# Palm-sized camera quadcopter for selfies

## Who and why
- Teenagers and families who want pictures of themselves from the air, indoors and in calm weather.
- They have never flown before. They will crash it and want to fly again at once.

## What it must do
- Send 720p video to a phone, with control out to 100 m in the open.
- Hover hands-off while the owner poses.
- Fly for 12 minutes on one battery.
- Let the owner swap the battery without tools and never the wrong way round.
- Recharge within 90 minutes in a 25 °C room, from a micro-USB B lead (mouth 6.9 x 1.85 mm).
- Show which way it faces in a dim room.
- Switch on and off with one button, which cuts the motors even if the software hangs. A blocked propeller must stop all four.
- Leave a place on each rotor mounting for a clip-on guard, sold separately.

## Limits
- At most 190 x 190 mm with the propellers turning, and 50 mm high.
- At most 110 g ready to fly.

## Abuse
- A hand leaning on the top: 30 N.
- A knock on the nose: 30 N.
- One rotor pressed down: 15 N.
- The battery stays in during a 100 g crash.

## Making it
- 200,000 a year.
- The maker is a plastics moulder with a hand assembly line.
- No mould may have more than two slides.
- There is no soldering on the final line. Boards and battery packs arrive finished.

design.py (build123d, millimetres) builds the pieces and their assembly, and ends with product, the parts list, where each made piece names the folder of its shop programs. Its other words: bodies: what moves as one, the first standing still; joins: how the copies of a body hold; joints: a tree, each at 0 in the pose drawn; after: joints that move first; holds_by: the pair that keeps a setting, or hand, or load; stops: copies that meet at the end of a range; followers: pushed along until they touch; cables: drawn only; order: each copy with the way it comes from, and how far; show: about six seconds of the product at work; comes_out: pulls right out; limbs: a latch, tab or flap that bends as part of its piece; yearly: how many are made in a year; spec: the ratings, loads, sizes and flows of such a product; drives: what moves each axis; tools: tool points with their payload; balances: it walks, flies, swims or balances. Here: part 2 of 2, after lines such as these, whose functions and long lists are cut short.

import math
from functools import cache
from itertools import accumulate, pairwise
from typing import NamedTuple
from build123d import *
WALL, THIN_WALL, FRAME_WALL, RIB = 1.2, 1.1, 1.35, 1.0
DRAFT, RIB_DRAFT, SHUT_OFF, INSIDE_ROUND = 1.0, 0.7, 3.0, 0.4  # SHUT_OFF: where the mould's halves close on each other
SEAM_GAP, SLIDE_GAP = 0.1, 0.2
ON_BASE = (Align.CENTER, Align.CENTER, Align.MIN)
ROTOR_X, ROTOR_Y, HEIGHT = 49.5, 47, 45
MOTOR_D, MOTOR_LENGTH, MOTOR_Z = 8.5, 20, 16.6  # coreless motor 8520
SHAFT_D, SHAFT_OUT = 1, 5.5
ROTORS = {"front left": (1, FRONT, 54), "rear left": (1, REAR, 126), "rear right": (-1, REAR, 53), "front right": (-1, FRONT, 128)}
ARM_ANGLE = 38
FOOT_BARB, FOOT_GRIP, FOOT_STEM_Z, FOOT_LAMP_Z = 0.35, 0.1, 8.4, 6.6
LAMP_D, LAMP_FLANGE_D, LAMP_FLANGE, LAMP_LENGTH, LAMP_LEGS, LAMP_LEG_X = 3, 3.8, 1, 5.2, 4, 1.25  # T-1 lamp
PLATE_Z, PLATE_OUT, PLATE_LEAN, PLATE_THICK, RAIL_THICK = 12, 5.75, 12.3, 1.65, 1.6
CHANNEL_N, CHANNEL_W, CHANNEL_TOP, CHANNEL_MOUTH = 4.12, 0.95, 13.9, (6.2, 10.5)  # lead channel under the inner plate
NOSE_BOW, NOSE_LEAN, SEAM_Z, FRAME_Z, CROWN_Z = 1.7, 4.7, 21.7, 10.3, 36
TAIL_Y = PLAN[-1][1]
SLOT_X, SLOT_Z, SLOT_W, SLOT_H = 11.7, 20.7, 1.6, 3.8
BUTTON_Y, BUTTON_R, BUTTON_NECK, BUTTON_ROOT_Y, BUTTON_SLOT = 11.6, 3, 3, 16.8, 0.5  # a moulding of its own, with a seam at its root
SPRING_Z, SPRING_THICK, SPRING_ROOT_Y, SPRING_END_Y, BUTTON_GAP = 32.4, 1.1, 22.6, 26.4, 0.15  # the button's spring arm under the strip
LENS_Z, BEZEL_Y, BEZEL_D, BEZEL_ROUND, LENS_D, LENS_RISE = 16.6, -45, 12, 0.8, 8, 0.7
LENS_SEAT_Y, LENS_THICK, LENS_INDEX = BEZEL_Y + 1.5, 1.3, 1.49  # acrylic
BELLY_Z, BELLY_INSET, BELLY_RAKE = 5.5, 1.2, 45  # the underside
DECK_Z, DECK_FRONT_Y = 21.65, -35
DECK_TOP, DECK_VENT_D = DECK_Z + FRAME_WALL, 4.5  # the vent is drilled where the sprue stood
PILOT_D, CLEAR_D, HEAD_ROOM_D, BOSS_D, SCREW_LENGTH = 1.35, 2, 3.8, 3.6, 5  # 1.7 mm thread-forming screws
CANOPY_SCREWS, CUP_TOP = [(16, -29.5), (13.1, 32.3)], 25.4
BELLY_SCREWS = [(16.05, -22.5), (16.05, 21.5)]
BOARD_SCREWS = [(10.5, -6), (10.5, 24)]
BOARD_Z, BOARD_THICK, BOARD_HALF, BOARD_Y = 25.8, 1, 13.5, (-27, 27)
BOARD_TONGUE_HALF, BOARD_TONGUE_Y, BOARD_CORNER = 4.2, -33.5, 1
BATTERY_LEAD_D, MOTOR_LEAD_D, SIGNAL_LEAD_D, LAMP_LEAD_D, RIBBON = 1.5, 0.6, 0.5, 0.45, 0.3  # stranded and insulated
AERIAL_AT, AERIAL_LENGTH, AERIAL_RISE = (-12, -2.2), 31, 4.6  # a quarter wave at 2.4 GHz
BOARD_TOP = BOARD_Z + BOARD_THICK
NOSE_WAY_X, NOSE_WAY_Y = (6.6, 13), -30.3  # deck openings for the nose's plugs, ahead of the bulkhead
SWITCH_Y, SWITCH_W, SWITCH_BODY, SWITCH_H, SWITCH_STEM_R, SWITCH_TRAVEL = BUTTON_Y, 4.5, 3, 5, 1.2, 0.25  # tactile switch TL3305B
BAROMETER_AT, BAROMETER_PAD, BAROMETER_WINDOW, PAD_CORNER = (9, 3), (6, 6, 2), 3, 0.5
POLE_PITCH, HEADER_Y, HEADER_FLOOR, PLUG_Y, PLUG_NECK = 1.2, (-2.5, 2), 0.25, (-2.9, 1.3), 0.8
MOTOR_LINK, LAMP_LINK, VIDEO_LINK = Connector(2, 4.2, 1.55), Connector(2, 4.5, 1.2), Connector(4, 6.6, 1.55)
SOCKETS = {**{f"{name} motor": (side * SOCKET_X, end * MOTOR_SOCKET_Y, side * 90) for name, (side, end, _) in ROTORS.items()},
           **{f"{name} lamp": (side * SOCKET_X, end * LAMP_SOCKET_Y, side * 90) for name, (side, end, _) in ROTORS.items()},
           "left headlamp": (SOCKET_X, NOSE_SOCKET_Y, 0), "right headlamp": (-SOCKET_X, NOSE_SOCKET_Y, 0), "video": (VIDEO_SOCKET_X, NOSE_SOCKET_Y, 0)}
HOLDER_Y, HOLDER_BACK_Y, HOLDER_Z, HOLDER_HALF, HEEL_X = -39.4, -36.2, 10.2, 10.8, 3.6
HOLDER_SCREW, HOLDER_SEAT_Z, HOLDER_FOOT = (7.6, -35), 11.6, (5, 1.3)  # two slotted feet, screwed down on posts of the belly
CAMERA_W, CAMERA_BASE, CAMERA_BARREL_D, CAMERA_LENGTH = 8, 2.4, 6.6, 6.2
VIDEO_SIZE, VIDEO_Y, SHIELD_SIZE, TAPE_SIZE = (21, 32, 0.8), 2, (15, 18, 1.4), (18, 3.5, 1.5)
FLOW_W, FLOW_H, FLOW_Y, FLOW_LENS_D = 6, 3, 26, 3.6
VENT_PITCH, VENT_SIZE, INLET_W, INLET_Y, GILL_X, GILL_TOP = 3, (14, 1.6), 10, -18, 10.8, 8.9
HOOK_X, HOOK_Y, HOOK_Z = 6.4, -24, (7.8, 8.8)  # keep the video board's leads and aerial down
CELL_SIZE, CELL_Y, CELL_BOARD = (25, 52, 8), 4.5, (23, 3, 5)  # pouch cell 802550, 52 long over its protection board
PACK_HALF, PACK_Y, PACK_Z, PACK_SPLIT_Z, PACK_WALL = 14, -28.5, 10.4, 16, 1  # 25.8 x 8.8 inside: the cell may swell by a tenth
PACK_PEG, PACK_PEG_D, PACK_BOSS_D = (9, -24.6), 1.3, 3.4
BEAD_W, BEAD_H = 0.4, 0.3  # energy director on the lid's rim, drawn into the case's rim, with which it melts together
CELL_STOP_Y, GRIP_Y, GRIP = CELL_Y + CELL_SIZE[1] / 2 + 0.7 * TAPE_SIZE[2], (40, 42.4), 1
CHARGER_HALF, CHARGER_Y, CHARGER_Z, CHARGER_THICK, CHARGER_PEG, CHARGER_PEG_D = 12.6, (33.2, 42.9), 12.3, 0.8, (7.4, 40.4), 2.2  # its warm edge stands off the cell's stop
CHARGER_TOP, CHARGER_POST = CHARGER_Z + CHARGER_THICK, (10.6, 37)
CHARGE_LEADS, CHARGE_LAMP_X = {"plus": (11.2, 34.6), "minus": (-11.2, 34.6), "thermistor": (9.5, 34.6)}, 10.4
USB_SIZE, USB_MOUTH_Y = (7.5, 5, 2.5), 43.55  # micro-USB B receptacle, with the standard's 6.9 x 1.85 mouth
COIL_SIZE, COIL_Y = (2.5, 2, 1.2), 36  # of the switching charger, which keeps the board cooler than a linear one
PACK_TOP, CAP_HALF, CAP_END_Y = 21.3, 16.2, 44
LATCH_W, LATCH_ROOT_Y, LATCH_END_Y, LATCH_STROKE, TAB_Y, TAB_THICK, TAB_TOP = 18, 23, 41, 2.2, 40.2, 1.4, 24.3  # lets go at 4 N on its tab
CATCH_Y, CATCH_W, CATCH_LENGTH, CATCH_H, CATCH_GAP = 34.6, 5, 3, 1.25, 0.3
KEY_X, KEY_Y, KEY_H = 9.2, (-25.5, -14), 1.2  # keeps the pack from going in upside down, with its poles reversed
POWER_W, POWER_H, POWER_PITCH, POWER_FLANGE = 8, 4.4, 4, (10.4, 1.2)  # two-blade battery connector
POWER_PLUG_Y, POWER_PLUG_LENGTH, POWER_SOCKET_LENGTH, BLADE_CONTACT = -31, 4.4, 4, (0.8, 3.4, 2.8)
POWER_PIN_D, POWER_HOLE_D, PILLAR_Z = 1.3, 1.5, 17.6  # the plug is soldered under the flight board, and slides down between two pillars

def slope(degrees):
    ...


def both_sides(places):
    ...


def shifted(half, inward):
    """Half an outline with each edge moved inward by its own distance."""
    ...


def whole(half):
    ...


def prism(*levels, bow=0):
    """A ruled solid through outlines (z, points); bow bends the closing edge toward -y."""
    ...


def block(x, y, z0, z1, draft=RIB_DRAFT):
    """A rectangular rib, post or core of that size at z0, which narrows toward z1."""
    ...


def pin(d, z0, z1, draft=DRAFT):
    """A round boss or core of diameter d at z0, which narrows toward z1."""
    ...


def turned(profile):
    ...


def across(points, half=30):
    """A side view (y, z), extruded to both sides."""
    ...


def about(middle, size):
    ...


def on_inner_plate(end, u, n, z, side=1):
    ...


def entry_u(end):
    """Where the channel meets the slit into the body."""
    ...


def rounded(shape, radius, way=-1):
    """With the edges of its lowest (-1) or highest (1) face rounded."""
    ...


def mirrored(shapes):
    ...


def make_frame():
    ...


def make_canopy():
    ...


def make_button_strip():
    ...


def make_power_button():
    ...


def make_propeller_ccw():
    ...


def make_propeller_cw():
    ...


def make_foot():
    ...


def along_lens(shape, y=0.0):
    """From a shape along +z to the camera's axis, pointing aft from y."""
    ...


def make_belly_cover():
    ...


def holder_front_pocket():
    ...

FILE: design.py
@cache
def make_camera_holder():
    wing_x, top_z = SLOT_X + 2.8, SLOT_Z + 2.8
    plate, back = Plane.XZ.offset(-HOLDER_Y), Plane.XZ.offset(-HOLDER_Y - WALL)
    lamps, depth = both_sides([(SLOT_X, SLOT_Z)]), HOLDER_BACK_Y - HOLDER_Y
    with BuildPart() as holder:
        add(along_lens(rounded(pin(BEZEL_D + 0.16, HOLDER_Y - BEZEL_Y, 0, 0.8), BEZEL_ROUND), BEZEL_Y))
        with BuildSketch(plate) as wings:
            half = [(HOLDER_HALF, HOLDER_Z), (HOLDER_HALF, LENS_Z - 1.5), (wing_x, LENS_Z + 1.5), (wing_x, top_z)]
            Polygon(*half, *[(-x, z) for x, z in half[::-1]], align=None)
            fillet(wings.vertices(), 0.8)
        extrude(amount=-WALL)
        with BuildSketch(back):
            with Locations((0, LENS_Z)):
                RectangleRounded(CAMERA_W + 2.6, CAMERA_W + 2.6, 1)
            with Locations(*lamps):
                Circle(LAMP_D / 2 + WALL + 0.05)
        extrude(amount=WALL - depth, taper=DRAFT)
        # the feet, each with a slot that is open aft
        (screw_x, screw_y), (foot_w, foot_thick), toe = HOLDER_SCREW, HOLDER_FOOT, HOLDER_SCREW[1] + BOSS_D / 2
        with BuildSketch(Plane.XY.offset(HOLDER_SEAT_Z)):
            with Locations(*both_sides([(screw_x, HOLDER_Y + WALL)])):
                Trapezoid(foot_w, toe - HOLDER_Y - WALL, 90 - DRAFT, align=(Align.CENTER, Align.MIN))
            with Locations(*both_sides([(screw_x, screw_y)])):
                Circle(CLEAR_D / 2, mode=Mode.SUBTRACT)
                Trapezoid(CLEAR_D, BOSS_D, 90 + DRAFT, align=(Align.CENTER, Align.MIN), mode=Mode.SUBTRACT)
        extrude(amount=foot_thick)
        # two heels pass a knock on the bezel to the deck's edge
        add([along_lens(block(about(x, WALL), (LENS_Z - top_z + 0.2, -CAMERA_W / 2 - 0.4), HOLDER_Y + WALL, DECK_FRONT_Y - SLIDE_GAP)) for x in (HEEL_X, -HEEL_X)])
        add(holder_front_pocket(), mode=Mode.SUBTRACT)
        add(along_lens(pin(CAMERA_W - 0.1, HOLDER_BACK_Y, BEZEL_Y + 2.5)), mode=Mode.SUBTRACT)
        add(along_lens(block(about(0, CAMERA_W + 0.3), about(0, CAMERA_W + 0.3), HOLDER_BACK_Y, HOLDER_BACK_Y - CAMERA_BASE)), mode=Mode.SUBTRACT)
        for x, z in lamps:
            seat = [(0, HOLDER_BACK_Y), (LAMP_D / 2 + 0.25, HOLDER_BACK_Y), (LAMP_D / 2 + SEAM_GAP, HOLDER_BACK_Y - 0.3), (LAMP_D / 2 + SEAM_GAP, HOLDER_Y), (0, HOLDER_Y)]
            add(Pos(x, 0, z - LENS_Z) * along_lens(turned(seat)), mode=Mode.SUBTRACT)
    return holder.part


@cache
def make_lens_window():
    """A dome of no optical power, so that the camera keeps its focus: the inner radius is the outer less thickness x (n - 1) / n."""
    r, dome_r, apex = LENS_D / 2, LENS_D / 2 - 0.5, THIN_WALL + LENS_RISE
    outer = (dome_r ** 2 + LENS_RISE ** 2) / (2 * LENS_RISE)
    inner, hollow = outer - LENS_THICK * (LENS_INDEX - 1) / LENS_INDEX, apex - LENS_THICK
    hollow_r = math.sqrt(2 * inner * hollow - hollow ** 2)
    with BuildPart() as lens:
        with BuildSketch(Plane.XZ):
            with BuildLine():
                Polyline((dome_r, THIN_WALL), (r, THIN_WALL), (r, 0), (hollow_r, 0))
                TangentArc((0, hollow), (hollow_r, 0), tangent=(1, 0))
                Line((0, hollow), (0, apex))
                TangentArc((0, apex), (dome_r, THIN_WALL), tangent=(1, 0))
            make_face()
        revolve(axis=Axis.Z)
    return lens.part


# ---------------------------------------------------------------- battery pack

def pack_plan(inset):
    half = [(0, PACK_Y), (PACK_HALF - 1.2, PACK_Y), (PACK_HALF, PACK_Y + 3), (PACK_HALF, CAP_END_Y - 1.5), (PACK_HALF - 1.5, CAP_END_Y), (0, CAP_END_Y)]
    return whole(shifted(half, [inset] * 5))


def pack_half(z, wall=0.0):
    """Half of the case's outside, or of its hollow, from the weld seam to height z."""
    return prism(*[(level, pack_plan(wall + abs(level - PACK_SPLIT_Z) * slope(DRAFT))) for level in (PACK_SPLIT_Z, z)])


def socket_notch(way):
    return block(about(0, POWER_W + 0.3), (PACK_Y - 1, PACK_Y + 1.5), PACK_SPLIT_Z, PACK_SPLIT_Z + way * (POWER_H / 2 + 0.15))


def charge_notches():
    """In the case's tail wall, for the USB socket and the charge lamp; the lid's rim closes them."""
    y = (CAP_END_Y - 1.6, CAP_END_Y + 1)
    return [block(about(0, USB_SIZE[0] + 0.7), y, PACK_SPLIT_Z, CHARGER_TOP - SLIDE_GAP), block(about(CHARGE_LAMP_X, 1.3), y, PACK_SPLIT_Z, CHARGER_TOP + 0.6)]


def pack_shell(z, thick):
    """What case and lid have alike: the shell, stop flanges, the seat of the socket, and the cell's front stops."""
    way = math.copysign(1, z - PACK_SPLIT_Z)
    floor, behind = z - way * thick, PACK_Y + PACK_WALL + POWER_FLANGE[1] + SEAM_GAP
    with BuildPart() as shell:
        add(rounded(pack_half(z), 0.8, way))
        for side in (1, -1):
            add(block((side * (PACK_HALF - 0.6), side * CAP_HALF), (TAIL_Y + 0.25, TAIL_Y + 1.5), PACK_SPLIT_Z, z - way * 0.4))
        add(rounded(pack_half(floor, PACK_WALL), INSIDE_ROUND, way), mode=Mode.SUBTRACT)
        for side in (1, -1):
            add(block((side * (POWER_W / 2 + 0.15), side * (POWER_W / 2 + 1.4)), (behind, CELL_Y - CELL_SIZE[1] / 2), floor, PACK_SPLIT_Z))
        add(socket_notch(way), mode=Mode.SUBTRACT)
        with Locations(*both_sides([PACK_PEG])):
            add(pin(PACK_BOSS_D, floor, PACK_SPLIT_Z))
    return shell.part


@cache
def make_battery_case():
    floor = PACK_Z + PACK_WALL
    with BuildPart() as case:
        add(pack_shell(PACK_Z, PACK_WALL))
        add(block(about(0, TAPE_SIZE[0] + 1), (CELL_STOP_Y, CELL_STOP_Y + THIN_WALL), floor, PACK_SPLIT_Z))
        add(block(about(KEY_X, RIB + 0.1), KEY_Y, PACK_Z, PACK_Z - KEY_H))
        # ridges under the tail, for the thumb that pulls the pack
        add([block(about(0, 2 * PACK_HALF - 6), about(y, WALL), PACK_Z, PACK_Z - GRIP, 6) for y in GRIP_Y])
        # the charge board lies on two ledges and two shouldered pegs, whose tips stop the latch
        add(mirrored([block((CHARGER_POST[0], PACK_HALF - 0.5), about(CHARGER_POST[1], WALL), floor, CHARGER_Z)]))
        with Locations(*both_sides([CHARGER_PEG])):
            add(pin(CHARGER_PEG_D + 1, floor, CHARGER_Z))
            add(pin(CHARGER_PEG_D, CHARGER_Z, PACK_TOP - THIN_WALL - LATCH_STROKE))
        add(charge_notches(), mode=Mode.SUBTRACT)
        with Locations(*both_sides([PACK_PEG])):
            add(pin(PACK_PEG_D + 0.2, PACK_SPLIT_Z, floor + 0.6, RIB_DRAFT), mode=Mode.SUBTRACT)
    return case.part


def latch_slot():
    with BuildPart() as part:
        add(block(about(0, LATCH_W + 2), (LATCH_ROOT_Y, LATCH_END_Y + 1), PACK_TOP, PACK_TOP - THIN_WALL, 0))
        add(block(about(0, LATCH_W), (LATCH_ROOT_Y, LATCH_END_Y), PACK_TOP, PACK_TOP - THIN_WALL, 0), mode=Mode.SUBTRACT)
    return part.part


def weld_bead():
    """A sharp ridge along the middle of the lid's rim, at which the ultrasonic weld starts."""
    flank = lambda side: prism(*[(z, pack_plan(PACK_WALL / 2 + side * half)) for z, half in ((PACK_SPLIT_Z, BEAD_W / 2), (PACK_SPLIT_Z - BEAD_H, 0.02))])
    with BuildPart() as bead:
        add(flank(-1))
        add([flank(1), socket_notch(-1), *charge_notches()], mode=Mode.SUBTRACT)
    return bead.part


@cache
def make_battery_lid():
    post_x, post_y = CHARGER_POST
    with BuildPart() as lid:
        add([pack_shell(PACK_TOP, THIN_WALL), weld_bead()])
        with Locations(*both_sides([PACK_PEG])):
            add(pin(PACK_PEG_D, PACK_SPLIT_Z, PACK_SPLIT_Z - 1.6))
        # two posts locate the tail between the case's walls, and hold the charge board down
        add(mirrored([block((post_x, PACK_HALF - 0.5), about(post_y, WALL + 0.1), PACK_TOP - THIN_WALL, PACK_SPLIT_Z),
                      block((post_x + 0.1, PACK_HALF - PACK_WALL - SEAM_GAP), about(post_y, WALL - 0.05), PACK_SPLIT_Z, CHARGER_TOP + 0.05, 1.5)]))
        add(latch_slot(), mode=Mode.SUBTRACT)
        add(across([(CATCH_Y - CATCH_LENGTH, PACK_TOP), (CATCH_Y, PACK_TOP), (CATCH_Y, PACK_TOP + CATCH_H), (CATCH_Y - 0.5, PACK_TOP + CATCH_H)], CATCH_W / 2))
        add(block(about(0, LATCH_W - 4), about(TAB_Y, TAB_THICK), PACK_TOP - THIN_WALL / 2, TAB_TOP))
    return lid.part


@cache
def make_charge_board():
    with BuildPart() as board:
        with BuildSketch():
            with Locations((0, CHARGER_Y[0])):
                RectangleRounded(2 * CHARGER_HALF, CHARGER_Y[1] - CHARGER_Y[0], 1.5, align=(Align.CENTER, Align.MIN))
            with Locations(*both_sides([CHARGER_PEG])):
                Circle(CHARGER_PEG_D / 2 + SEAM_GAP, mode=Mode.SUBTRACT)
        extrude(amount=CHARGER_THICK)
    return board.part


# ---------------------------------------------------------------- flight board and pads

def board_outline():
    front, rear = BOARD_Y
    return whole([(0, 0), (BOARD_TONGUE_HALF, BOARD_TONGUE_Y), (BOARD_TONGUE_HALF, front), (BOARD_HALF, front), (BOARD_HALF, rear), (0, 0)])


@cache
def make_flight_board():
    with BuildPart() as board:
        with BuildSketch() as outline:
            Polygon(*board_outline(), align=None)
            fillet(outline.vertices(), BOARD_CORNER)
            with Locations(*both_sides(BOARD_SCREWS)):
                Circle(CLEAR_D / 2, mode=Mode.SUBTRACT)
            with Locations(*both_sides([(POWER_PITCH / 2, POWER_PLUG_Y)])):
                Circle(POWER_HOLE_D / 2, mode=Mode.SUBTRACT)
        extrude(amount=BOARD_THICK)
    return board.part


def pad(width, length, thick, window=0):
    with BuildPart() as part:
        with BuildSketch():
            RectangleRounded(width, length, PAD_CORNER)
            if window:
                RectangleRounded(window, window, PAD_CORNER, mode=Mode.SUBTRACT)
        extrude(amount=thick)
    return part.part


def make_foam_tape():
    return pad(*TAPE_SIZE)


def make_barometer_gasket():
    return pad(*BAROMETER_PAD, BAROMETER_WINDOW)


def make_barometer_foam():
    return pad(*BAROMETER_PAD)


# ---------------------------------------------------------------- bought parts

CAN_WALL, END_CAP, MAGNET_R, MAGNET_Z, SLEEVE = 0.4, 1.2, 2.9, 4.6, 2  # inside the motor
COMMUTATOR_R, BRUSH_Z, WINDING_R, WINDING_Z = 0.9, 2.4, (3.15, 3.65), (3.6, 18.8)


@cache
def make_motor():
    """Can, magnet on its tube, two sleeve bearings, end cap and brushes."""
    r, top, journal = MOTOR_D / 2, MOTOR_LENGTH, SHAFT_D / 2 + 0.02
    with BuildPart() as motor:
        with BuildSketch(Plane.XZ) as section:
            Polygon((0, 0), (r, 0), (r, top), (journal, top), (journal, top - SLEEVE), (1, top - SLEEVE), (1, MAGNET_Z + SLEEVE), (journal, MAGNET_Z + SLEEVE),
                    (journal, MAGNET_Z), (MAGNET_R, MAGNET_Z), (MAGNET_R, top - 2.5), (1.6, top - 2.5), (1.6, top - CAN_WALL), (r - CAN_WALL, top - CAN_WALL),
                    (r - CAN_WALL, END_CAP), (0, END_CAP), align=None)
            fillet(section.vertices().group_by(Axis.X)[-1], 0.3)
        revolve(axis=Axis.Z)
        with PolarLocations(0, 2):
            add(Pos(2.6, COMMUTATOR_R + 0.15, END_CAP) * Solid.make_cylinder(0.45, BRUSH_Z - END_CAP + 0.4))
            add(Pos(-0.8, COMMUTATOR_R + 0.03, BRUSH_Z - 0.2) * Solid.make_box(3.4, 0.2, 0.4))
    return motor.part


@cache
def make_motor_rotor():
    """Shaft, commutator and cup winding."""
    r, tip, (inner, outer), (low, high) = SHAFT_D / 2, MOTOR_LENGTH + SHAFT_OUT, WINDING_R, WINDING_Z
    return turned([(0, END_CAP + 0.03), (r, END_CAP + 0.03), (r, END_CAP + 0.4), (COMMUTATOR_R, END_CAP + 0.4), (COMMUTATOR_R, low), (outer, low), (outer, high), (inner, high),
                   (inner, low + 0.7), (1, low + 0.7), (1, MAGNET_Z - 0.05), (r, MAGNET_Z - 0.05), (r, tip - 0.15), (r - 0.15, tip), (0, tip)])


def make_lamp():
    """LED 3: flange on z = 0."""
    with BuildPart() as lamp:
        Cylinder(LAMP_FLANGE_D / 2, LAMP_FLANGE, align=ON_BASE)
        Cylinder(LAMP_D / 2, LAMP_LENGTH - LAMP_D / 2, align=ON_BASE)
        with Locations((0, 0, LAMP_LENGTH - LAMP_D / 2)):
            Sphere(LAMP_D / 2)
        with Locations(*both_sides([(LAMP_LEG_X, 0, -LAMP_LEGS)])):
            Box(0.5, 0.5, LAMP_LEGS, align=ON_BASE)
    return lamp.part


def make_screw():
    """TAPPING 1.7 x 5, pan head with a cross recess."""
    with BuildPart() as screw:
        add(turned([(0, -SCREW_LENGTH), (0.15, -SCREW_LENGTH), (0.85, 1.36 - SCREW_LENGTH), (0.85, 0), (1.6, 0), (1.6, 0.8), (1.1, 1.4), (0, 1.4)]))
        with Locations((0, 0, 0.7)):
            Box(1.7, 0.4, 1, align=ON_BASE, mode=Mode.SUBTRACT)
            Box(0.4, 1.7, 1, align=ON_BASE, mode=Mode.SUBTRACT)
    return screw.part


def make_camera():
    """Looks along +z from its back."""
    with BuildPart() as camera:
        Box(CAMERA_W, CAMERA_W, CAMERA_BASE, align=ON_BASE)
        Cylinder(CAMERA_BARREL_D / 2, CAMERA_LENGTH, align=ON_BASE)
        with Locations((0, 0, CAMERA_LENGTH - 0.5)):
            Cone(0.8, 1.8, 0.5, align=ON_BASE, mode=Mode.SUBTRACT)
    return camera.part


def make_flow_camera():
    """Looks along +z from its back."""
    with BuildPart() as camera:
        Box(FLOW_W, FLOW_W, FLOW_H, align=ON_BASE)
        Cylinder(FLOW_LENS_D / 2, FLOW_H + 0.9, align=ON_BASE)
    return camera.part


def make_video_board():
    """With its shield can and two ribbon sockets underneath."""
    hanging = (Align.CENTER, Align.CENTER, Align.MAX)
    with BuildPart() as board:
        Box(*VIDEO_SIZE, align=ON_BASE)
        Box(*SHIELD_SIZE, align=hanging)
        with GridLocations(0, VIDEO_SIZE[1] - 3, 1, 2):
            Box(9, 3, 1, align=hanging)
    return board.part


def make_cell():
    """The pouch, and its protection board taped on at the front."""
    width, length, thick = CELL_SIZE
    with BuildPart() as cell:
        with Locations((0, CELL_BOARD[1] / 2)):
            Box(width, length - CELL_BOARD[1], thick, align=ON_BASE)
        fillet(cell.edges().filter_by(Axis.Y) + cell.edges().group_by(Axis.Y)[-1], 1.5)
        with Locations((0, (CELL_BOARD[1] - length) / 2, thick / 2)):
            Box(*CELL_BOARD)
    return cell.part


def make_battery_plug():
    """A right-angle header that hangs under the flight board. Its blades point to +y; the origin lies in its flange, level with them."""
    top = BOARD_Z - PACK_SPLIT_Z
    with BuildPart() as plug:
        with Locations((0, 0, -POWER_H / 2)):
            Box(POWER_W, POWER_PLUG_LENGTH, top + POWER_H / 2, align=ON_BASE)
            Box(*POWER_FLANGE, top + POWER_H / 2, align=ON_BASE)
        with Locations(*both_sides([(POWER_PITCH / 2, (POWER_PLUG_LENGTH + BLADE_CONTACT[1]) / 2)])):
            Box(*BLADE_CONTACT)
        with Locations(*both_sides([(POWER_PITCH / 2, 0, top)])):
            Cylinder(POWER_PIN_D / 2, BOARD_THICK + 1, align=ON_BASE)
    return plug.part


def make_battery_socket():
    """Its mouth is at y = 0."""
    from_mouth = (Align.CENTER, Align.MIN, Align.CENTER)
    with BuildPart() as socket:
        Box(POWER_W, POWER_SOCKET_LENGTH, POWER_H, align=from_mouth)
        with Locations((0, PACK_WALL + 0.07)):
            Box(POWER_FLANGE[0], POWER_FLANGE[1] - 0.05, POWER_H, align=from_mouth)
        with Locations(*both_sides([(POWER_PITCH / 2, 0)])):
            Box(BLADE_CONTACT[0] + 0.06, BLADE_CONTACT[1], BLADE_CONTACT[2] + 0.6, align=from_mouth, mode=Mode.SUBTRACT)
    return socket.part


def make_charge_socket():
    """Its mouth is at y = 0 and faces +y."""
    from_mouth = (Align.CENTER, Align.MAX, Align.MIN)
    with BuildPart() as socket:
        Box(*USB_SIZE, align=from_mouth)
        with Locations((0, 0, 0.3)):
            Box(6.9, 3.5, 1.85, align=from_mouth, mode=Mode.SUBTRACT)
        with Locations((0, -0.8, 1.25)):
            Box(5, 2.7, 0.6, align=from_mouth)
    return socket.part


def make_charge_coil():
    with BuildPart() as coil:
        Box(*COIL_SIZE, align=ON_BASE)
    return coil.part


def plug_body(link, grow=0.0):
    """Its body stands in the header's pocket. The leads leave by a neck toward -y; a key on its nose lets it in one way only."""
    from_back = (Align.CENTER, Align.MIN, Align.MIN)
    with BuildPart() as plug:
        with Locations((0, PLUG_Y[0] + PLUG_NECK, HEADER_FLOOR)):
            Box(link.width - 1.2 + grow, PLUG_Y[1] - PLUG_Y[0] - PLUG_NECK, link.height - HEADER_FLOOR, align=from_back)
        with Locations((0, PLUG_Y[0], 2 * HEADER_FLOOR)):
            Box(link.poles * POLE_PITCH - 0.3, PLUG_NECK, link.height - 2 * HEADER_FLOOR, align=from_back)
        with Locations((POLE_PITCH / 2, PLUG_Y[1], HEADER_FLOOR)):
            Box(0.6, 0.3, link.height - HEADER_FLOOR, align=from_back)
    return plug.part


def header(link):
    from_mouth = (Align.CENTER, Align.MIN, Align.MIN)
    with BuildPart() as socket:
        with Locations((0, HEADER_Y[0])):
            Box(link.width, HEADER_Y[1] - HEADER_Y[0], link.height - 0.1, align=from_mouth)
        with Locations((0, HEADER_Y[1])), GridLocations(POLE_PITCH, 0, link.poles, 1):
            Box(0.3, 0.3, 0.15, align=from_mouth)
        add(plug_body(link, -0.04), mode=Mode.SUBTRACT)
    return socket.part


def make_lead_socket():
    return header(MOTOR_LINK)


def make_lead_plug():
    return plug_body(MOTOR_LINK)


def make_lamp_socket():
    return header(LAMP_LINK)


def make_lamp_plug():
    return plug_body(LAMP_LINK)


def make_video_socket():
    return header(VIDEO_LINK)


def make_video_plug():
    return plug_body(VIDEO_LINK)


def make_switch():
    with BuildPart() as switch:
        Box(SWITCH_W, SWITCH_W, SWITCH_BODY, align=ON_BASE)
        with GridLocations(0, 3, 1, 2):
            Box(SWITCH_W + 3, 0.7, 0.3, align=ON_BASE)
        add(turned([(0, 1.2), (1.75, 1.2), (1.75, 2.1 + SWITCH_TRAVEL), (SWITCH_STEM_R + 0.04, 2.1 + SWITCH_TRAVEL), (SWITCH_STEM_R + 0.04, SWITCH_BODY), (0, SWITCH_BODY)]), mode=Mode.SUBTRACT)
    return switch.part


def make_switch_stem():
    low = 1.2 + SWITCH_TRAVEL
    return turned([(0, low), (1.7, low), (1.7, low + 0.9), (SWITCH_STEM_R, low + 0.9), (SWITCH_STEM_R, SWITCH_H), (0, SWITCH_H)])


# ---------------------------------------------------------------- places

ROTOR_AT = {name: Location((side * ROTOR_X, end * ROTOR_Y, 0), math.degrees(math.atan2(end * slope(ARM_ANGLE), side))) for name, (side, end, _) in ROTORS.items()}
PROPELLER_AT = {name: Location((side * ROTOR_X, end * ROTOR_Y, 0), angle) for name, (side, end, angle) in ROTORS.items()}
SOCKET_AT = {name: Location((x, y, BOARD_TOP), angle) for name, (x, y, angle) in SOCKETS.items()}
CLOCKWISE, ANTICLOCKWISE = ("front left", "rear right"), ("front right", "rear left")
BELLY_FLOOR = BELLY_Z + WALL
VIDEO_Z, CELL_Z = BELLY_FLOOR + TAPE_SIZE[2], PACK_Z + PACK_WALL
TAPE_Y = (SHIELD_SIZE[1] + TAPE_SIZE[1]) / 2 + 0.25
MOTOR_SOCKETS, LAMP_SOCKETS = ([at for name, at in SOCKET_AT.items() if name.endswith(kind)] for kind in ("motor", "lamp"))
HEADLAMP_Y = HOLDER_BACK_Y + LAMP_FLANGE

if __name__ == "__main__":
    motor, rotor, lamp, screw, foot = make_motor(), make_motor_rotor(), make_lamp(), make_screw(), make_foot()
    socket, plug, lamp_socket, lamp_plug, tape = make_lead_socket(), make_lead_plug(), make_lamp_socket(), make_lamp_plug(), make_foam_tape()
    assembly = Compound(children=[
        Location() * make_frame(),  # Frame-1
        Location() * make_canopy(),  # Canopy-1
        Location() * make_button_strip(),  # Button strip-1
        Location() * make_power_button(),  # Power button-1
        Location() * make_belly_cover(),  # Belly cover-1
        Location() * make_camera_holder(),  # Camera holder-1
        Location((0, LENS_SEAT_Y, LENS_Z), (90, 0, 0)) * make_lens_window(),  # Lens window-1
        Location((0, HOLDER_BACK_Y, LENS_Z), (90, 0, 0)) * make_camera(),  # Camera-1

        *[Location((x, HEADLAMP_Y, z), (90, 0, 0)) * lamp for x, z in both_sides([(SLOT_X, SLOT_Z)])],  # Headlamp
        *[at * foot for at in ROTOR_AT.values()],  # Foot
        *[at * Location((0, 0, FOOT_LAMP_Z), (180, 0, 90)) * lamp for at in ROTOR_AT.values()],  # Foot lamp
        *[ROTOR_AT[name] * Pos(0, 0, MOTOR_Z) * motor for name in CLOCKWISE],  # Motor CW
        *[ROTOR_AT[name] * Pos(0, 0, MOTOR_Z) * motor for name in ANTICLOCKWISE],  # Motor CCW
        *[ROTOR_AT[name] * Pos(0, 0, MOTOR_Z) * rotor for name in CLOCKWISE],  # Motor rotor CW
        *[ROTOR_AT[name] * Pos(0, 0, MOTOR_Z) * rotor for name in ANTICLOCKWISE],  # Motor rotor CCW
        *[PROPELLER_AT[name] * make_propeller_cw() for name in CLOCKWISE],  # Propeller CW
        *[PROPELLER_AT[name] * make_propeller_ccw() for name in ANTICLOCKWISE],  # Propeller CCW
        Location((0, 0, BOARD_Z)) * make_flight_board(),  # Flight board-1
        *[at * socket for at in MOTOR_SOCKETS],  # Lead socket
        *[at * plug for at in MOTOR_SOCKETS],  # Lead plug
        *[at * lamp_socket for at in LAMP_SOCKETS],  # Lamp socket
        *[at * lamp_plug for at in LAMP_SOCKETS],  # Lamp plug
        SOCKET_AT["video"] * make_video_socket(),  # Video socket-1
        SOCKET_AT["video"] * make_video_plug(),  # Video plug-1
        Location((0, SWITCH_Y, BOARD_TOP)) * make_switch(),  # Power switch-1
        Location((0, SWITCH_Y, BOARD_TOP)) * make_switch_stem(),  # Power switch stem-1
        Location((*BAROMETER_AT, BOARD_TOP)) * make_barometer_gasket(),  # Barometer gasket-1
        Location((*BAROMETER_AT, BOARD_TOP + BAROMETER_PAD[2])) * make_barometer_foam(),  # Barometer foam-1
        Location((0, VIDEO_Y, VIDEO_Z)) * make_video_board(),  # Video board-1
        *[Location((0, VIDEO_Y + way * TAPE_Y, BELLY_FLOOR)) * tape for way in (1, -1)],  # Foam tape
        Location((0, FLOW_Y, BELLY_FLOOR + FLOW_H), (180, 0, 0)) * make_flow_camera(),  # Flow camera-1
        Location((0, POWER_PLUG_Y, PACK_SPLIT_Z)) * make_battery_plug(),  # Battery plug-1
        Location() * make_battery_case(),  # Battery case-1
        Location() * make_battery_lid(),  # Battery lid-1
        Location((0, CELL_Y, CELL_Z)) * make_cell(),  # Cell-1
        Location((0, CELL_Y + CELL_SIZE[1] / 2, PACK_SPLIT_Z - TAPE_SIZE[1] / 2), (-90, 0, 0)) * tape,  # Foam tape-3
        Location((0, 0, CHARGER_Z)) * make_charge_board(),  # Charge board-1
        Location((0, USB_MOUTH_Y, CHARGER_TOP)) * make_charge_socket(),  # Charge socket-1
        Location((0, COIL_Y, CHARGER_TOP)) * make_charge_coil(),  # Charge coil-1
        Location((0, PACK_Y, PACK_SPLIT_Z)) * make_battery_socket(),  # Battery socket-1
        *[Location((x, y, BOARD_TOP)) * screw for x, y in both_sides(BOARD_SCREWS)],  # Board screw
        *[Location((x, y, FRAME_Z - WALL), (180, 0, 0)) * screw for x, y in both_sides(BELLY_SCREWS)],  # Belly screw
        *[Location((x, y, CUP_TOP - WALL), (180, 0, 0)) * screw for x, y in both_sides(CANOPY_SCREWS)],  # Canopy screw
        *[Location((x, y, HOLDER_SEAT_Z + HOLDER_FOOT[1])) * screw for x, y in both_sides([HOLDER_SCREW])],  # Camera screw
    ])


# ---------------------------------------------------------------- wiring

def lead(d, finish, corners, body="frame"):
    """A cable along straight runs between corners, bent round each at a little over three diameters."""
    corners = [Vector(corner) for corner in corners]
    ways = [(b - a).normalized() for a, b in pairwise(corners)]
    through = [(corners[0], ways[0])]
    for corner, before, after in zip(corners[1:], ways, ways[1:]):
        reach = 3.2 * d * slope(before.get_angle(after) / 2)
        through += [(corner - before * reach, before), (corner + after * reach, after)]
    through.append((corners[-1], ways[-1]))
    return {"d": d, "finish": finish, "through": [[body, [round(v, 2) for v in point], [round(v, 3) for v in way]] for point, way in through]}


def pole(socket_name, link, k, out=0.0):
    """Where lead k leaves its plug."""
    return (SOCKET_AT[socket_name] * Pos((k - (link.poles - 1) / 2) * POLE_PITCH, PLUG_Y[0] - out, (link.height + HEADER_FLOOR) / 2)).position


def arm_leads(name):
    """Motor and foot lamp: through the pod's port, along the channel with the motor's pair lowest, in by the slit, up the duct and through the deck to their plugs."""
    side, end, _ = ROTORS[name]
    in_rail = lambda u, n, z: on_inner_plate(end, u, n, z, side)
    colours = ("red plastic", "blue plastic") if name in CLOCKWISE else ("white plastic", "black plastic")
    leads = []
    for k, way in enumerate((-1, 1)):
        motor_z, lamp_z = PLATE_Z + 0.45 + k * MOTOR_LEAD_D, CHANNEL_TOP - 0.4
        leg = (ROTOR_AT[name] * Pos(0, way * side * end * LAMP_LEG_X, FOOT_LAMP_Z + LAMP_LEGS)).position
        for d, finish, start, n, z, turn_x, socket in (
                (MOTOR_LEAD_D, colours[k], in_rail(way * 0.6, 0, MOTOR_Z), 0, motor_z, 15.95 + 0.35 * k, (f"{name} motor", MOTOR_LINK)),
                (LAMP_LEAD_D, ("yellow plastic", "green plastic")[k], leg, way * LAMP_LEAD_D / 2, lamp_z, 16.7, (f"{name} lamp", LAMP_LINK))):
            corner, rise = in_rail(entry_u(end) - 0.4 * n, CHANNEL_N + n, z), pole(*socket, k, 2.6)
            leads.append(lead(d, finish, [start, (start.X, start.Y, z), in_rail(5.4, 1 + n, z), in_rail(CHANNEL_MOUTH[1] - 1.6, CHANNEL_N + n, z), corner,
                                          (side * turn_x, corner.Y, z), (side * turn_x, corner.Y, z + 2.9), (rise.X, rise.Y, DECK_Z), rise, pole(*socket, k)]))
    return leads


def video_lead(k):
    """Down ahead of the bulkhead, and along the belly's floor under a hook."""
    x, y, low, z = -HOOK_X - 2.9 + 0.6 * k, NOSE_WAY_Y - 2.2, BELLY_FLOOR + 0.5, VIDEO_Z + VIDEO_SIZE[2] / 2
    turn, finish = pole("video", VIDEO_LINK, k, 0.7 + 0.3 * k), ("red plastic", "black plastic", "yellow plastic", "green plastic")[k]
    return lead(SIGNAL_LEAD_D, finish, [pole("video", VIDEO_LINK, k), turn, (x, y, turn.Z), (x, y, low), (x, VIDEO_FRONT - 5, low), (x, VIDEO_FRONT - 1.5, z), (x, VIDEO_FRONT, z)])


def headlamp_lead(name, side, k):
    """From a leg straight up through the deck, to the plug on the lamp's own side."""
    leg = Vector(side * SLOT_X + (2 * k - 1) * LAMP_LEG_X, HEADLAMP_Y + LAMP_LEGS - 0.4, SLOT_Z)
    rise = pole(name, LAMP_LINK, k, pole(name, LAMP_LINK, k).Y - leg.Y)
    return lead(LAMP_LEAD_D, ("yellow plastic", "green plastic")[k], [leg, (rise.X, rise.Y, DECK_TOP), rise, pole(name, LAMP_LINK, k)])


def charge_lead(name, finish, x, z):
    """From the protection board along an upper corner of the pack, beside the pouch's rounded edge, to the charge board."""
    hole_x, hole_y = CHARGE_LEADS[name]
    x, start_x = math.copysign(x, hole_x), hole_x * 0.9
    return lead(SIGNAL_LEAD_D, finish, [(start_x, CELL_FRONT + 0.4, CELL_Z + (CELL_SIZE[2] + CELL_BOARD[2]) / 2), (x, CELL_FRONT + 2.4, z), (x, CELL_STOP_Y - 0.6, z),
                                        (hole_x, hole_y, z - 1), (hole_x, hole_y, CHARGER_TOP)], "battery")


RIBBON_Z, VIDEO_FRONT, VIDEO_BACK = VIDEO_Z - 0.5, VIDEO_Y - VIDEO_SIZE[1] / 2, VIDEO_Y + VIDEO_SIZE[1] / 2
CELL_FRONT, AERIAL_X, AERIAL_Z = CELL_Y - CELL_SIZE[1] / 2, HOOK_X + 1, BELLY_FLOOR + 0.35
POLES = ((POWER_PITCH / 2, "red plastic"), (-POWER_PITCH / 2, "black plastic"))

# Supply rails
#   VBAT  3.7 V, 8.4 A at full throttle, 12.4 A with all four motors at their limit: cell (22 A, own protection) > 18 AWG leads > pack socket >
#         battery plug (15 A, soldered in as J1 of the flight board) > fuse F1 (15 A) > main switch Q5. Only the on/off latch U6 (7 uA) and the regulator hang before Q5.
#   VSW   3.7 V, the same currents: VBAT through Q5; feeds the motors, video board and lamps. With the aircraft off, no lead is live.
#   +2V8  2.8 V, 0.04 A: regulator U5, which U6 shuts down; feeds controller U1, gyro U2, barometer U3 and receiver U4, all on the flight board.
#   USB   5 V, 0.7 A: micro-USB socket in the pack's tail > switching charger on the charge board, which watches the cell's thermistor > three 28 AWG leads > cell; 80 minutes to 4.2 V.
# Loads
#   Motors, 2 A each at full throttle (2.4 A on a full cell): VSW, low-side MOSFETs Q1 to Q4, J2 to J5 (3 A), 28 AWG leads that are snapped into the arms' channels.
#     Each MOSFET stands on a 10 milliohm shunt, which an analogue input of U1 reads. U1 ramps every start and trims the duty to hold a motor to 3 A;
#     a rotor that is struck draws its 5.6 A for 2 ms at most. One that stays at the limit for 0.2 s is blocked, and all four stop; its winding has gained 4 K.
#   Foot lamps and headlamps, 5 mA each: VSW through a resistor each, switched by Q7; J7 to J12, one plug a lamp; 30 AWG leads, sleeved at the lamps' legs.
#   Video board, 0.35 A, with nose camera and flow camera on ribbons: J6 (VSW, ground, two serial lines).
#   Aerials: the two grey wires, one on J13 of the flight board and one on the video board, each with a free end.
#   Stop: each press of the power switch toggles U6, which drives Q5 without the controller, and so breaks the motors' supply; a pack that is pushed in comes up off.
#     U1 can also clear U6, on a flat cell. There are no brakes or encoders.
# Motors, lamps and video board come with their plugs on. The largest plug of an arm, 3.3 x 1.3 across, passes the pod's port, the duct and the deck; the rest of its way is open below.
cables = [
    *[wire for name in ROTORS for wire in arm_leads(name)],
    *[video_lead(k) for k in range(VIDEO_LINK.poles)],
    *[headlamp_lead(name, side, k) for name, side in (("left headlamp", 1), ("right headlamp", -1)) for k in range(LAMP_LINK.poles)],
    *[lead(BATTERY_LEAD_D, finish, [(x, PACK_Y + POWER_SOCKET_LENGTH, PACK_SPLIT_Z), (x, CELL_FRONT, PACK_SPLIT_Z)], "battery") for x, finish in POLES],
    charge_lead("plus", "red plastic", 12.6, 19.3), charge_lead("minus", "black plastic", 12.6, 19.3), charge_lead("thermistor", "white plastic", 12.1, 19.75),
    lead(RIBBON, "#b8741a plastic", [(0, HOLDER_BACK_Y, LENS_Z - 3), (0, HOLDER_BACK_Y + 1.4, LENS_Z - 3), (0, HOLDER_BACK_Y + 1.4, RIBBON_Z), (0, VIDEO_FRONT, RIBBON_Z)]),
    lead(RIBBON, "#b8741a plastic", [(0, FLOW_Y - FLOW_W / 2, GILL_TOP), (0, VIDEO_BACK + 3, GILL_TOP), (0, VIDEO_BACK + 1, RIBBON_Z), (0, VIDEO_BACK, RIBBON_Z)]),
    lead(SIGNAL_LEAD_D, "grey plastic", [(*AERIAL_AT, BOARD_TOP), (*AERIAL_AT, BOARD_TOP + AERIAL_RISE), (AERIAL_AT[0], AERIAL_AT[1] + AERIAL_LENGTH - AERIAL_RISE, BOARD_TOP + AERIAL_RISE)]),
    lead(SIGNAL_LEAD_D, "grey plastic", [(AERIAL_X, VIDEO_FRONT, VIDEO_Z), (AERIAL_X, VIDEO_FRONT - 3, AERIAL_Z), (AERIAL_X, VIDEO_FRONT - 18, AERIAL_Z),
                                         (AERIAL_X + 18 - AERIAL_LENGTH, VIDEO_FRONT - 18, AERIAL_Z)]),
]


def copies(piece, count):
    return [f"{piece}-{k + 1}" for k in range(count)]


UP, DOWN, AFT, AHEAD = [0, 0, 1], [0, 0, -1], [0, 1, 0], [0, -1, 0]
HANDS = {name: (hand, k + 1) for hand, names in (("CW", CLOCKWISE), ("CCW", ANTICLOCKWISE)) for k, name in enumerate(names)}
CANS, SHAFTS, PROPELLERS = ({name: f"{piece} {hand}-{k}" for name, (hand, k) in HANDS.items()} for piece in ("Motor", "Motor rotor", "Propeller"))
# The motor's winding is chosen to suit the blades
MOTORS = {hand: f"coreless brushed motor 8520 {hand}, 3.7 V 2 A, 35000 rpm unloaded, 1 mm shaft" for hand in ("CW", "CCW")}
SWITCH = "tactile switch TL3305BF260QG 4.5 x 4.5 x 5, 260 gf, 12 V 50 mA"  # with the button's spring arm it takes 3 N or a little more
PLUGS = [(plug, socket) for kind, count in (("Lead", 4), ("Lamp", 6), ("Video", 1)) for plug, socket in zip(copies(f"{kind} plug", count), copies(f"{kind} socket", count))]
LATCH_ANGLE = round(math.degrees(math.atan(LATCH_STROKE / (LATCH_END_Y - LATCH_ROOT_Y))), 1)
BUTTON_ANGLE = round(math.degrees(math.atan((BUTTON_GAP + SWITCH_TRAVEL) / (SPRING_ROOT_Y - BUTTON_Y + 0.9))), 1)
PACK_TRAVEL = 66
spin = lambda turns: {f"{name} rotor": 360 * count * (-1 if name in CLOCKWISE else 1) for name, count in zip(ROTORS, turns)}

product = {
    "name": "Mini camera quadcopter",
    "yearly": 200000,
    "pieces": {
        "Frame": {"folder": "frame", "material": "PC/ABS", "finish": "#3a3a3c plastic"},
        "Canopy": {"folder": "canopy", "material": "ABS", "finish": "white plastic"},
        "Button strip": {"folder": "button_strip", "material": "ABS", "finish": "#2b2b2d plastic"},
        "Power button": {"folder": "power_button", "material": "ABS", "finish": "#2b2b2d plastic"},
        "Belly cover": {"folder": "belly_cover", "material": "ABS", "finish": "black plastic"},
        "Camera holder": {"folder": "camera_holder", "material": "ABS", "finish": "#3a3a3c plastic"},
        "Lens window": {"folder": "lens_window", "material": "acrylic", "finish": "clear"},
        "Foot": {"folder": "foot", "material": "TPU", "finish": "clear"},
        "Propeller CW": {"folder": "propeller_cw", "material": "PP", "finish": "#2b2b2d plastic"},
        "Propeller CCW": {"folder": "propeller_ccw", "material": "PP", "finish": "#2b2b2d plastic"},
        "Battery case": {"folder": "battery_case", "material": "ABS", "finish": "black plastic"},
        "Battery lid": {"folder": "battery_lid", "material": "ABS", "finish": "black plastic"},
        "Flight board": {"folder": "flight_board", "material": "FR4", "finish": "green plastic"},
        "Charge board": {"folder": "charge_board", "material": "FR4", "finish": "green plastic"},
        "Foam tape": {"folder": "foam_tape", "material": "foam", "finish": "black foam"},
        "Barometer gasket": {"folder": "barometer_gasket", "material": "foam", "finish": "black foam"},
        "Barometer foam": {"folder": "barometer_foam", "material": "foam", "finish": "black foam"},
        **{f"Motor {hand}": {"bought": name, "material": "steel", "finish": "chrome", "grams": 4.2} for hand, name in MOTORS.items()},
        **{f"Motor rotor {hand}": {"bought": name, "material": "steel", "finish": "steel", "grams": 0.8} for hand, name in MOTORS.items()},
        "Camera": {"bought": "camera module 720p 8 x 8 with lens and ribbon, 2.8 V", "finish": "black plastic", "grams": 0.4},
        "Flow camera": {"bought": "optical-flow camera module 6 x 6 with lens and ribbon, 2.8 V", "finish": "black plastic", "grams": 0.2},
        "Video board": {"bought": "Wi-Fi video transmitter module 2.4 GHz, 3.7 V 1.3 W", "finish": "blue plastic", "grams": 2.2},
        "Cell": {"bought": "LiPo pouch cell 802550, 3.7 V 900 mAh 25C, with protection board and thermistor, 52 long", "finish": "aluminium", "grams": 20},
        "Battery plug": {"bought": "two-blade battery plug, right-angle board header, 4 mm pitch, 2.8 x 0.8 blades, 15 A", "material": "PA6", "finish": "black plastic", "grams": 0.8},
        "Battery socket": {"bought": "two-blade battery socket, 4 mm pitch, 2.8 x 0.8 blades, 15 A", "material": "PA6", "finish": "black plastic", "grams": 0.4},
        "Charge socket": {"bought": "micro-USB B receptacle 47346-0001, 5 V 1.8 A", "finish": "steel", "grams": 0.2},
        "Charge coil": {"bought": "power inductor 1 uH, 2 A, 2.5 x 2 x 1.2", "finish": "black plastic", "grams": 0.03},
        "Lead socket": {"bought": "Pico-EZmate header 78171-0002, 2 poles, 3 A", "material": "PA6", "finish": "#e8e0c8 plastic", "grams": 0.03},
        "Lead plug": {"bought": "Pico-EZmate plug 78172-0002, 2 poles, 3 A on 28 AWG", "material": "PA6", "finish": "black plastic", "grams": 0.02},
        "Lamp socket": {"bought": "Pico-EZmate Slim header 202656-0021, 2 poles, 2 A", "material": "PA6", "finish": "#e8e0c8 plastic", "grams": 0.03},
        "Lamp plug": {"bought": "Pico-EZmate Slim plug 202654-0021, 2 poles, 2 A on 30 AWG", "material": "PA6", "finish": "white plastic", "grams": 0.02},
        "Video socket": {"bought": "Pico-EZmate header 78171-0004, 4 poles, 2 A", "material": "PA6", "finish": "#e8e0c8 plastic", "grams": 0.05},
        "Video plug": {"bought": "Pico-EZmate plug 78172-0004, 4 poles, 2 A", "material": "PA6", "finish": "black plastic", "grams": 0.04},
        "Power switch": {"bought": SWITCH, "finish": "steel", "grams": 0.1},
        "Power switch stem": {"bought": SWITCH, "finish": "black plastic", "grams": 0.02},
        "Headlamp": {"bought": "LED 3", "finish": "clear"},
        "Foot lamp": {"bought": "LED 3", "finish": "clear"},
        **{f"{place} screw": {"bought": f"TAPPING 1.7x{SCREW_LENGTH}"} for place in ("Board", "Belly", "Canopy", "Camera")},
    },
    "bodies": {
        "frame": ["Frame-1"],
        **{f"{name} propeller": [SHAFTS[name], PROPELLERS[name]] for name in ROTORS},
        "battery": ["Battery case-1", "Battery lid-1", "Cell-1", "Foam tape-3", "Battery socket-1", "Charge board-1", "Charge socket-1", "Charge coil-1"],
        "switch stem": ["Power switch stem-1"],
    },
    "joins": [
        *[[can, "Frame-1", "press"] for can in CANS.values()],
        *[[PROPELLERS[name], SHAFTS[name], "press"] for name in ROTORS],
        *[[foot, "Frame-1", "snap"] for foot in copies("Foot", 4)],
        *[[lamp, foot, "press"] for lamp, foot in zip(copies("Foot lamp", 4), copies("Foot", 4))],
        *[[lamp, "Camera holder-1", "glue"] for lamp in copies("Headlamp", 2)],
        *[[part, "Flight board-1", "solder"] for part in (*[socket for _, socket in PLUGS], "Power switch-1", "Battery plug-1")],
        ["Charge socket-1", "Charge board-1", "solder"], ["Charge coil-1", "Charge board-1", "solder"],
        *[[plug, socket, "press"] for plug, socket in PLUGS],  # a friction lock
        # tapes and foam pads are self-adhesive
        *[[tape, other, "glue"] for tape in copies("Foam tape", 2) for other in ("Belly cover-1", "Video board-1")],
        ["Foam tape-3", "Cell-1", "glue"], ["Cell-1", "Battery case-1", "glue"],
        ["Barometer gasket-1", "Flight board-1", "glue"], ["Barometer foam-1", "Barometer gasket-1", "glue"],
        # liquid glue
        ["Button strip-1", "Canopy-1", "glue"], ["Power button-1", "Button strip-1", "glue"],
        ["Lens window-1", "Camera holder-1", "glue"], ["Camera-1", "Camera holder-1", "glue"], ["Flow camera-1", "Belly cover-1", "glue"],
        ["Battery lid-1", "Battery case-1", "weld"],  # ultrasonic, at the lid's bead
    ],
    "joints": [
        *[{"name": f"{name} rotor", "type": "hinge", "on": "frame", "moves": f"{name} propeller", "at": [side * ROTOR_X, end * ROTOR_Y, MOTOR_Z + MOTOR_LENGTH], "axis": UP}
          for name, (side, end, _) in ROTORS.items()],
        {"name": "battery", "type": "slide", "on": "frame", "moves": "battery", "at": [0, 0, PACK_SPLIT_Z], "axis": AFT, "range": [0, PACK_TRAVEL], "comes_out": True,
         "after": {"latch": LATCH_ANGLE}, "holds_by": ["latch", "Frame-1"]},
        {"name": "switch", "type": "slide", "on": "frame", "moves": "switch stem", "at": [0, SWITCH_Y, BOARD_TOP + SWITCH_BODY], "axis": UP, "range": [-SWITCH_TRAVEL, 0]},
    ],
    "stops": [{"joint": "battery", "at": 0, "between": ["Battery case-1", "Frame-1"]},
              {"joint": "latch", "at": LATCH_ANGLE, "between": ["latch", "Battery case-1"]}],
    "limbs": [
        {"name": "latch", "of": "Battery lid-1", "box": [[-LATCH_W / 2 - 0.4, LATCH_ROOT_Y, PACK_TOP - 1.4], [LATCH_W / 2 + 0.4, LATCH_END_Y + 0.4, TAB_TOP + 0.5]],
         "at": [0, LATCH_ROOT_Y, PACK_TOP - THIN_WALL / 2], "axis": [-1, 0, 0], "range": [0, LATCH_ANGLE]},
        {"name": "button", "of": "Power button-1", "box": [[-BUTTON_R - 1, BUTTON_Y - BUTTON_R - 1, BOARD_TOP + SWITCH_BODY], [BUTTON_R + 1, SPRING_ROOT_Y, CROWN_Z]],
         "at": [0, SPRING_ROOT_Y, SPRING_Z + SPRING_THICK / 2], "axis": [1, 0, 0], "range": [0, BUTTON_ANGLE]},
    ],
    "followers": [{"joint": "switch", "between": ["Power switch stem-1", "button"], "toward": 1}],
    # Direct drive. Hovering: 18,400 rpm, 1.3 mN m, 1.38 A. Full throttle: 22,400 rpm, 1.9 mN m, 2 A and 35 gf, 1.5 times the weight in all. Stalled: 5.5 mN m, 5.6 A.
    "drives": [{"joint": f"{name} rotor", "by": [CANS[name], SHAFTS[name]], "rated": 0.0019, "peak": 0.0055, "speed": 134400, "brake": False} for name in ROTORS],
    "tools": [{"on": "Camera holder-1", "at": [0, BEZEL_Y, LENS_Z], "payload_kg": 0}],
    "balances": True,
    "cables": cables,
    "order": [
        {"put": ["Frame-1"]},
        *[step for k in range(1, 5) for step in (
            {"group": f"foot {k}", "steps": [{"put": [f"Foot-{k}"]}, {"put": [f"Foot lamp-{k}"], "from": UP, "travel": 10}]},
            {"put": [f"@foot {k}"], "from": DOWN, "travel": 10})],
        *[{"put": [CANS[name], SHAFTS[name]], "from": UP, "travel": 15} for name in ROTORS],
        # each arm's two plugs are led out of the pod's port and up the duct, and its leads snapped into the channel
        {"group": "camera", "steps": [
            {"put": ["Camera holder-1"]},
            {"put": ["Lens window-1"], "from": AHEAD, "travel": 6},
            {"put": ["Camera-1", *copies("Headlamp", 2)], "from": AFT, "travel": 10}]},
        {"group": "belly", "steps": [
            {"put": ["Belly cover-1"]},
            {"put": [*copies("Foam tape", 2), "Flow camera-1"], "from": UP, "travel": 10},
            {"put": ["Video board-1"], "from": UP, "travel": 10},
            {"put": ["@camera"], "from": UP, "travel": 12},
            {"put": copies("Camera screw", 2), "from": UP, "travel": 20}]},
        # the nose's three plugs rise with the belly through the deck, which is still bare
        {"put": ["@belly"], "from": DOWN, "travel": 25},
        {"put": copies("Belly screw", 4), "from": DOWN, "travel": 15},
        {"group": "flight board", "steps": [
            {"put": ["Flight board-1"]},
            {"put": [socket for _, socket in PLUGS], "from": UP, "travel": 8},
            {"put": ["Power switch-1", "Power switch stem-1"], "from": UP, "travel": 8},
            {"put": ["Battery plug-1"], "from": DOWN, "travel": 8},
            {"put": ["Barometer gasket-1"], "from": UP, "travel": 8},
            {"put": ["Barometer foam-1"], "from": UP, "travel": 8}]},
        {"put": ["@flight board"], "from": UP, "travel": 22},
        {"put": copies("Board screw", 4), "from": UP, "travel": 15},
        {"put": [plug for plug, _ in PLUGS], "from": UP, "travel": 8},
        {"group": "canopy", "steps": [
            {"put": ["Canopy-1"]},
            {"put": ["Button strip-1"], "from": UP, "travel": 8},
            {"put": ["Power button-1"], "from": DOWN, "travel": 16}]},
        {"put": ["@canopy"], "from": UP, "travel": 20},
        {"put": copies("Canopy screw", 4), "from": DOWN, "travel": 30},
        {"group": "pack", "steps": [
            {"put": ["Battery case-1"]},
            {"group": "cell", "steps": [{"put": ["Cell-1"]}, {"put": ["Foam tape-3"], "from": AFT, "travel": 5}]},
            {"group": "charger", "steps": [{"put": ["Charge board-1"]}, {"put": ["Charge socket-1", "Charge coil-1"], "from": UP, "travel": 6}]},
            {"put": ["@cell"], "from": UP, "travel": 12},
            {"put": ["Battery socket-1"], "from": UP, "travel": 12},
            {"put": ["@charger"], "from": UP, "travel": 12},
            {"put": ["Battery lid-1"], "from": UP, "travel": 12}]},
        {"put": ["@pack"], "from": AFT, "travel": PACK_TRAVEL + 4},
        {"put": list(PROPELLERS.values()), "from": UP, "travel": 10},
    ],
    "show": [
        {"move": {"button": BUTTON_ANGLE}, "seconds": 0.4},
        {"move": {"button": 0}, "seconds": 0.3},
        {"light": True, "seconds": 0.3},
        {"move": spin((5, 5, 5, 5)), "seconds": 2},
        {"move": spin((11, 9, 11, 9)), "seconds": 1.5, "steady": True},
        {"move": spin((15, 15, 17, 13)), "seconds": 1.5, "steady": True},
    ],
    "spec": {"grams": 95,
             "size": [None, None, HEIGHT], "volts": 3.7, "watts": 16, "run_hours": 0.2,
             # a hand that leans on the canopy, a knock on the bezel, a knock on one motor, the latched pack in a crash of 100 g
             "loads": [{"on": "Canopy-1", "newtons": 30, "way": DOWN, "at": [0, -8, 34]},
                       {"on": "Camera holder-1", "newtons": 30, "way": AFT, "at": [0, BEZEL_Y, LENS_Z]},
                       {"on": CANS["front left"], "newtons": 15, "way": DOWN, "at": [ROTOR_X, -ROTOR_Y, MOTOR_Z + MOTOR_LENGTH]},
                       {"joint": "battery", "newtons": 27}]},
}
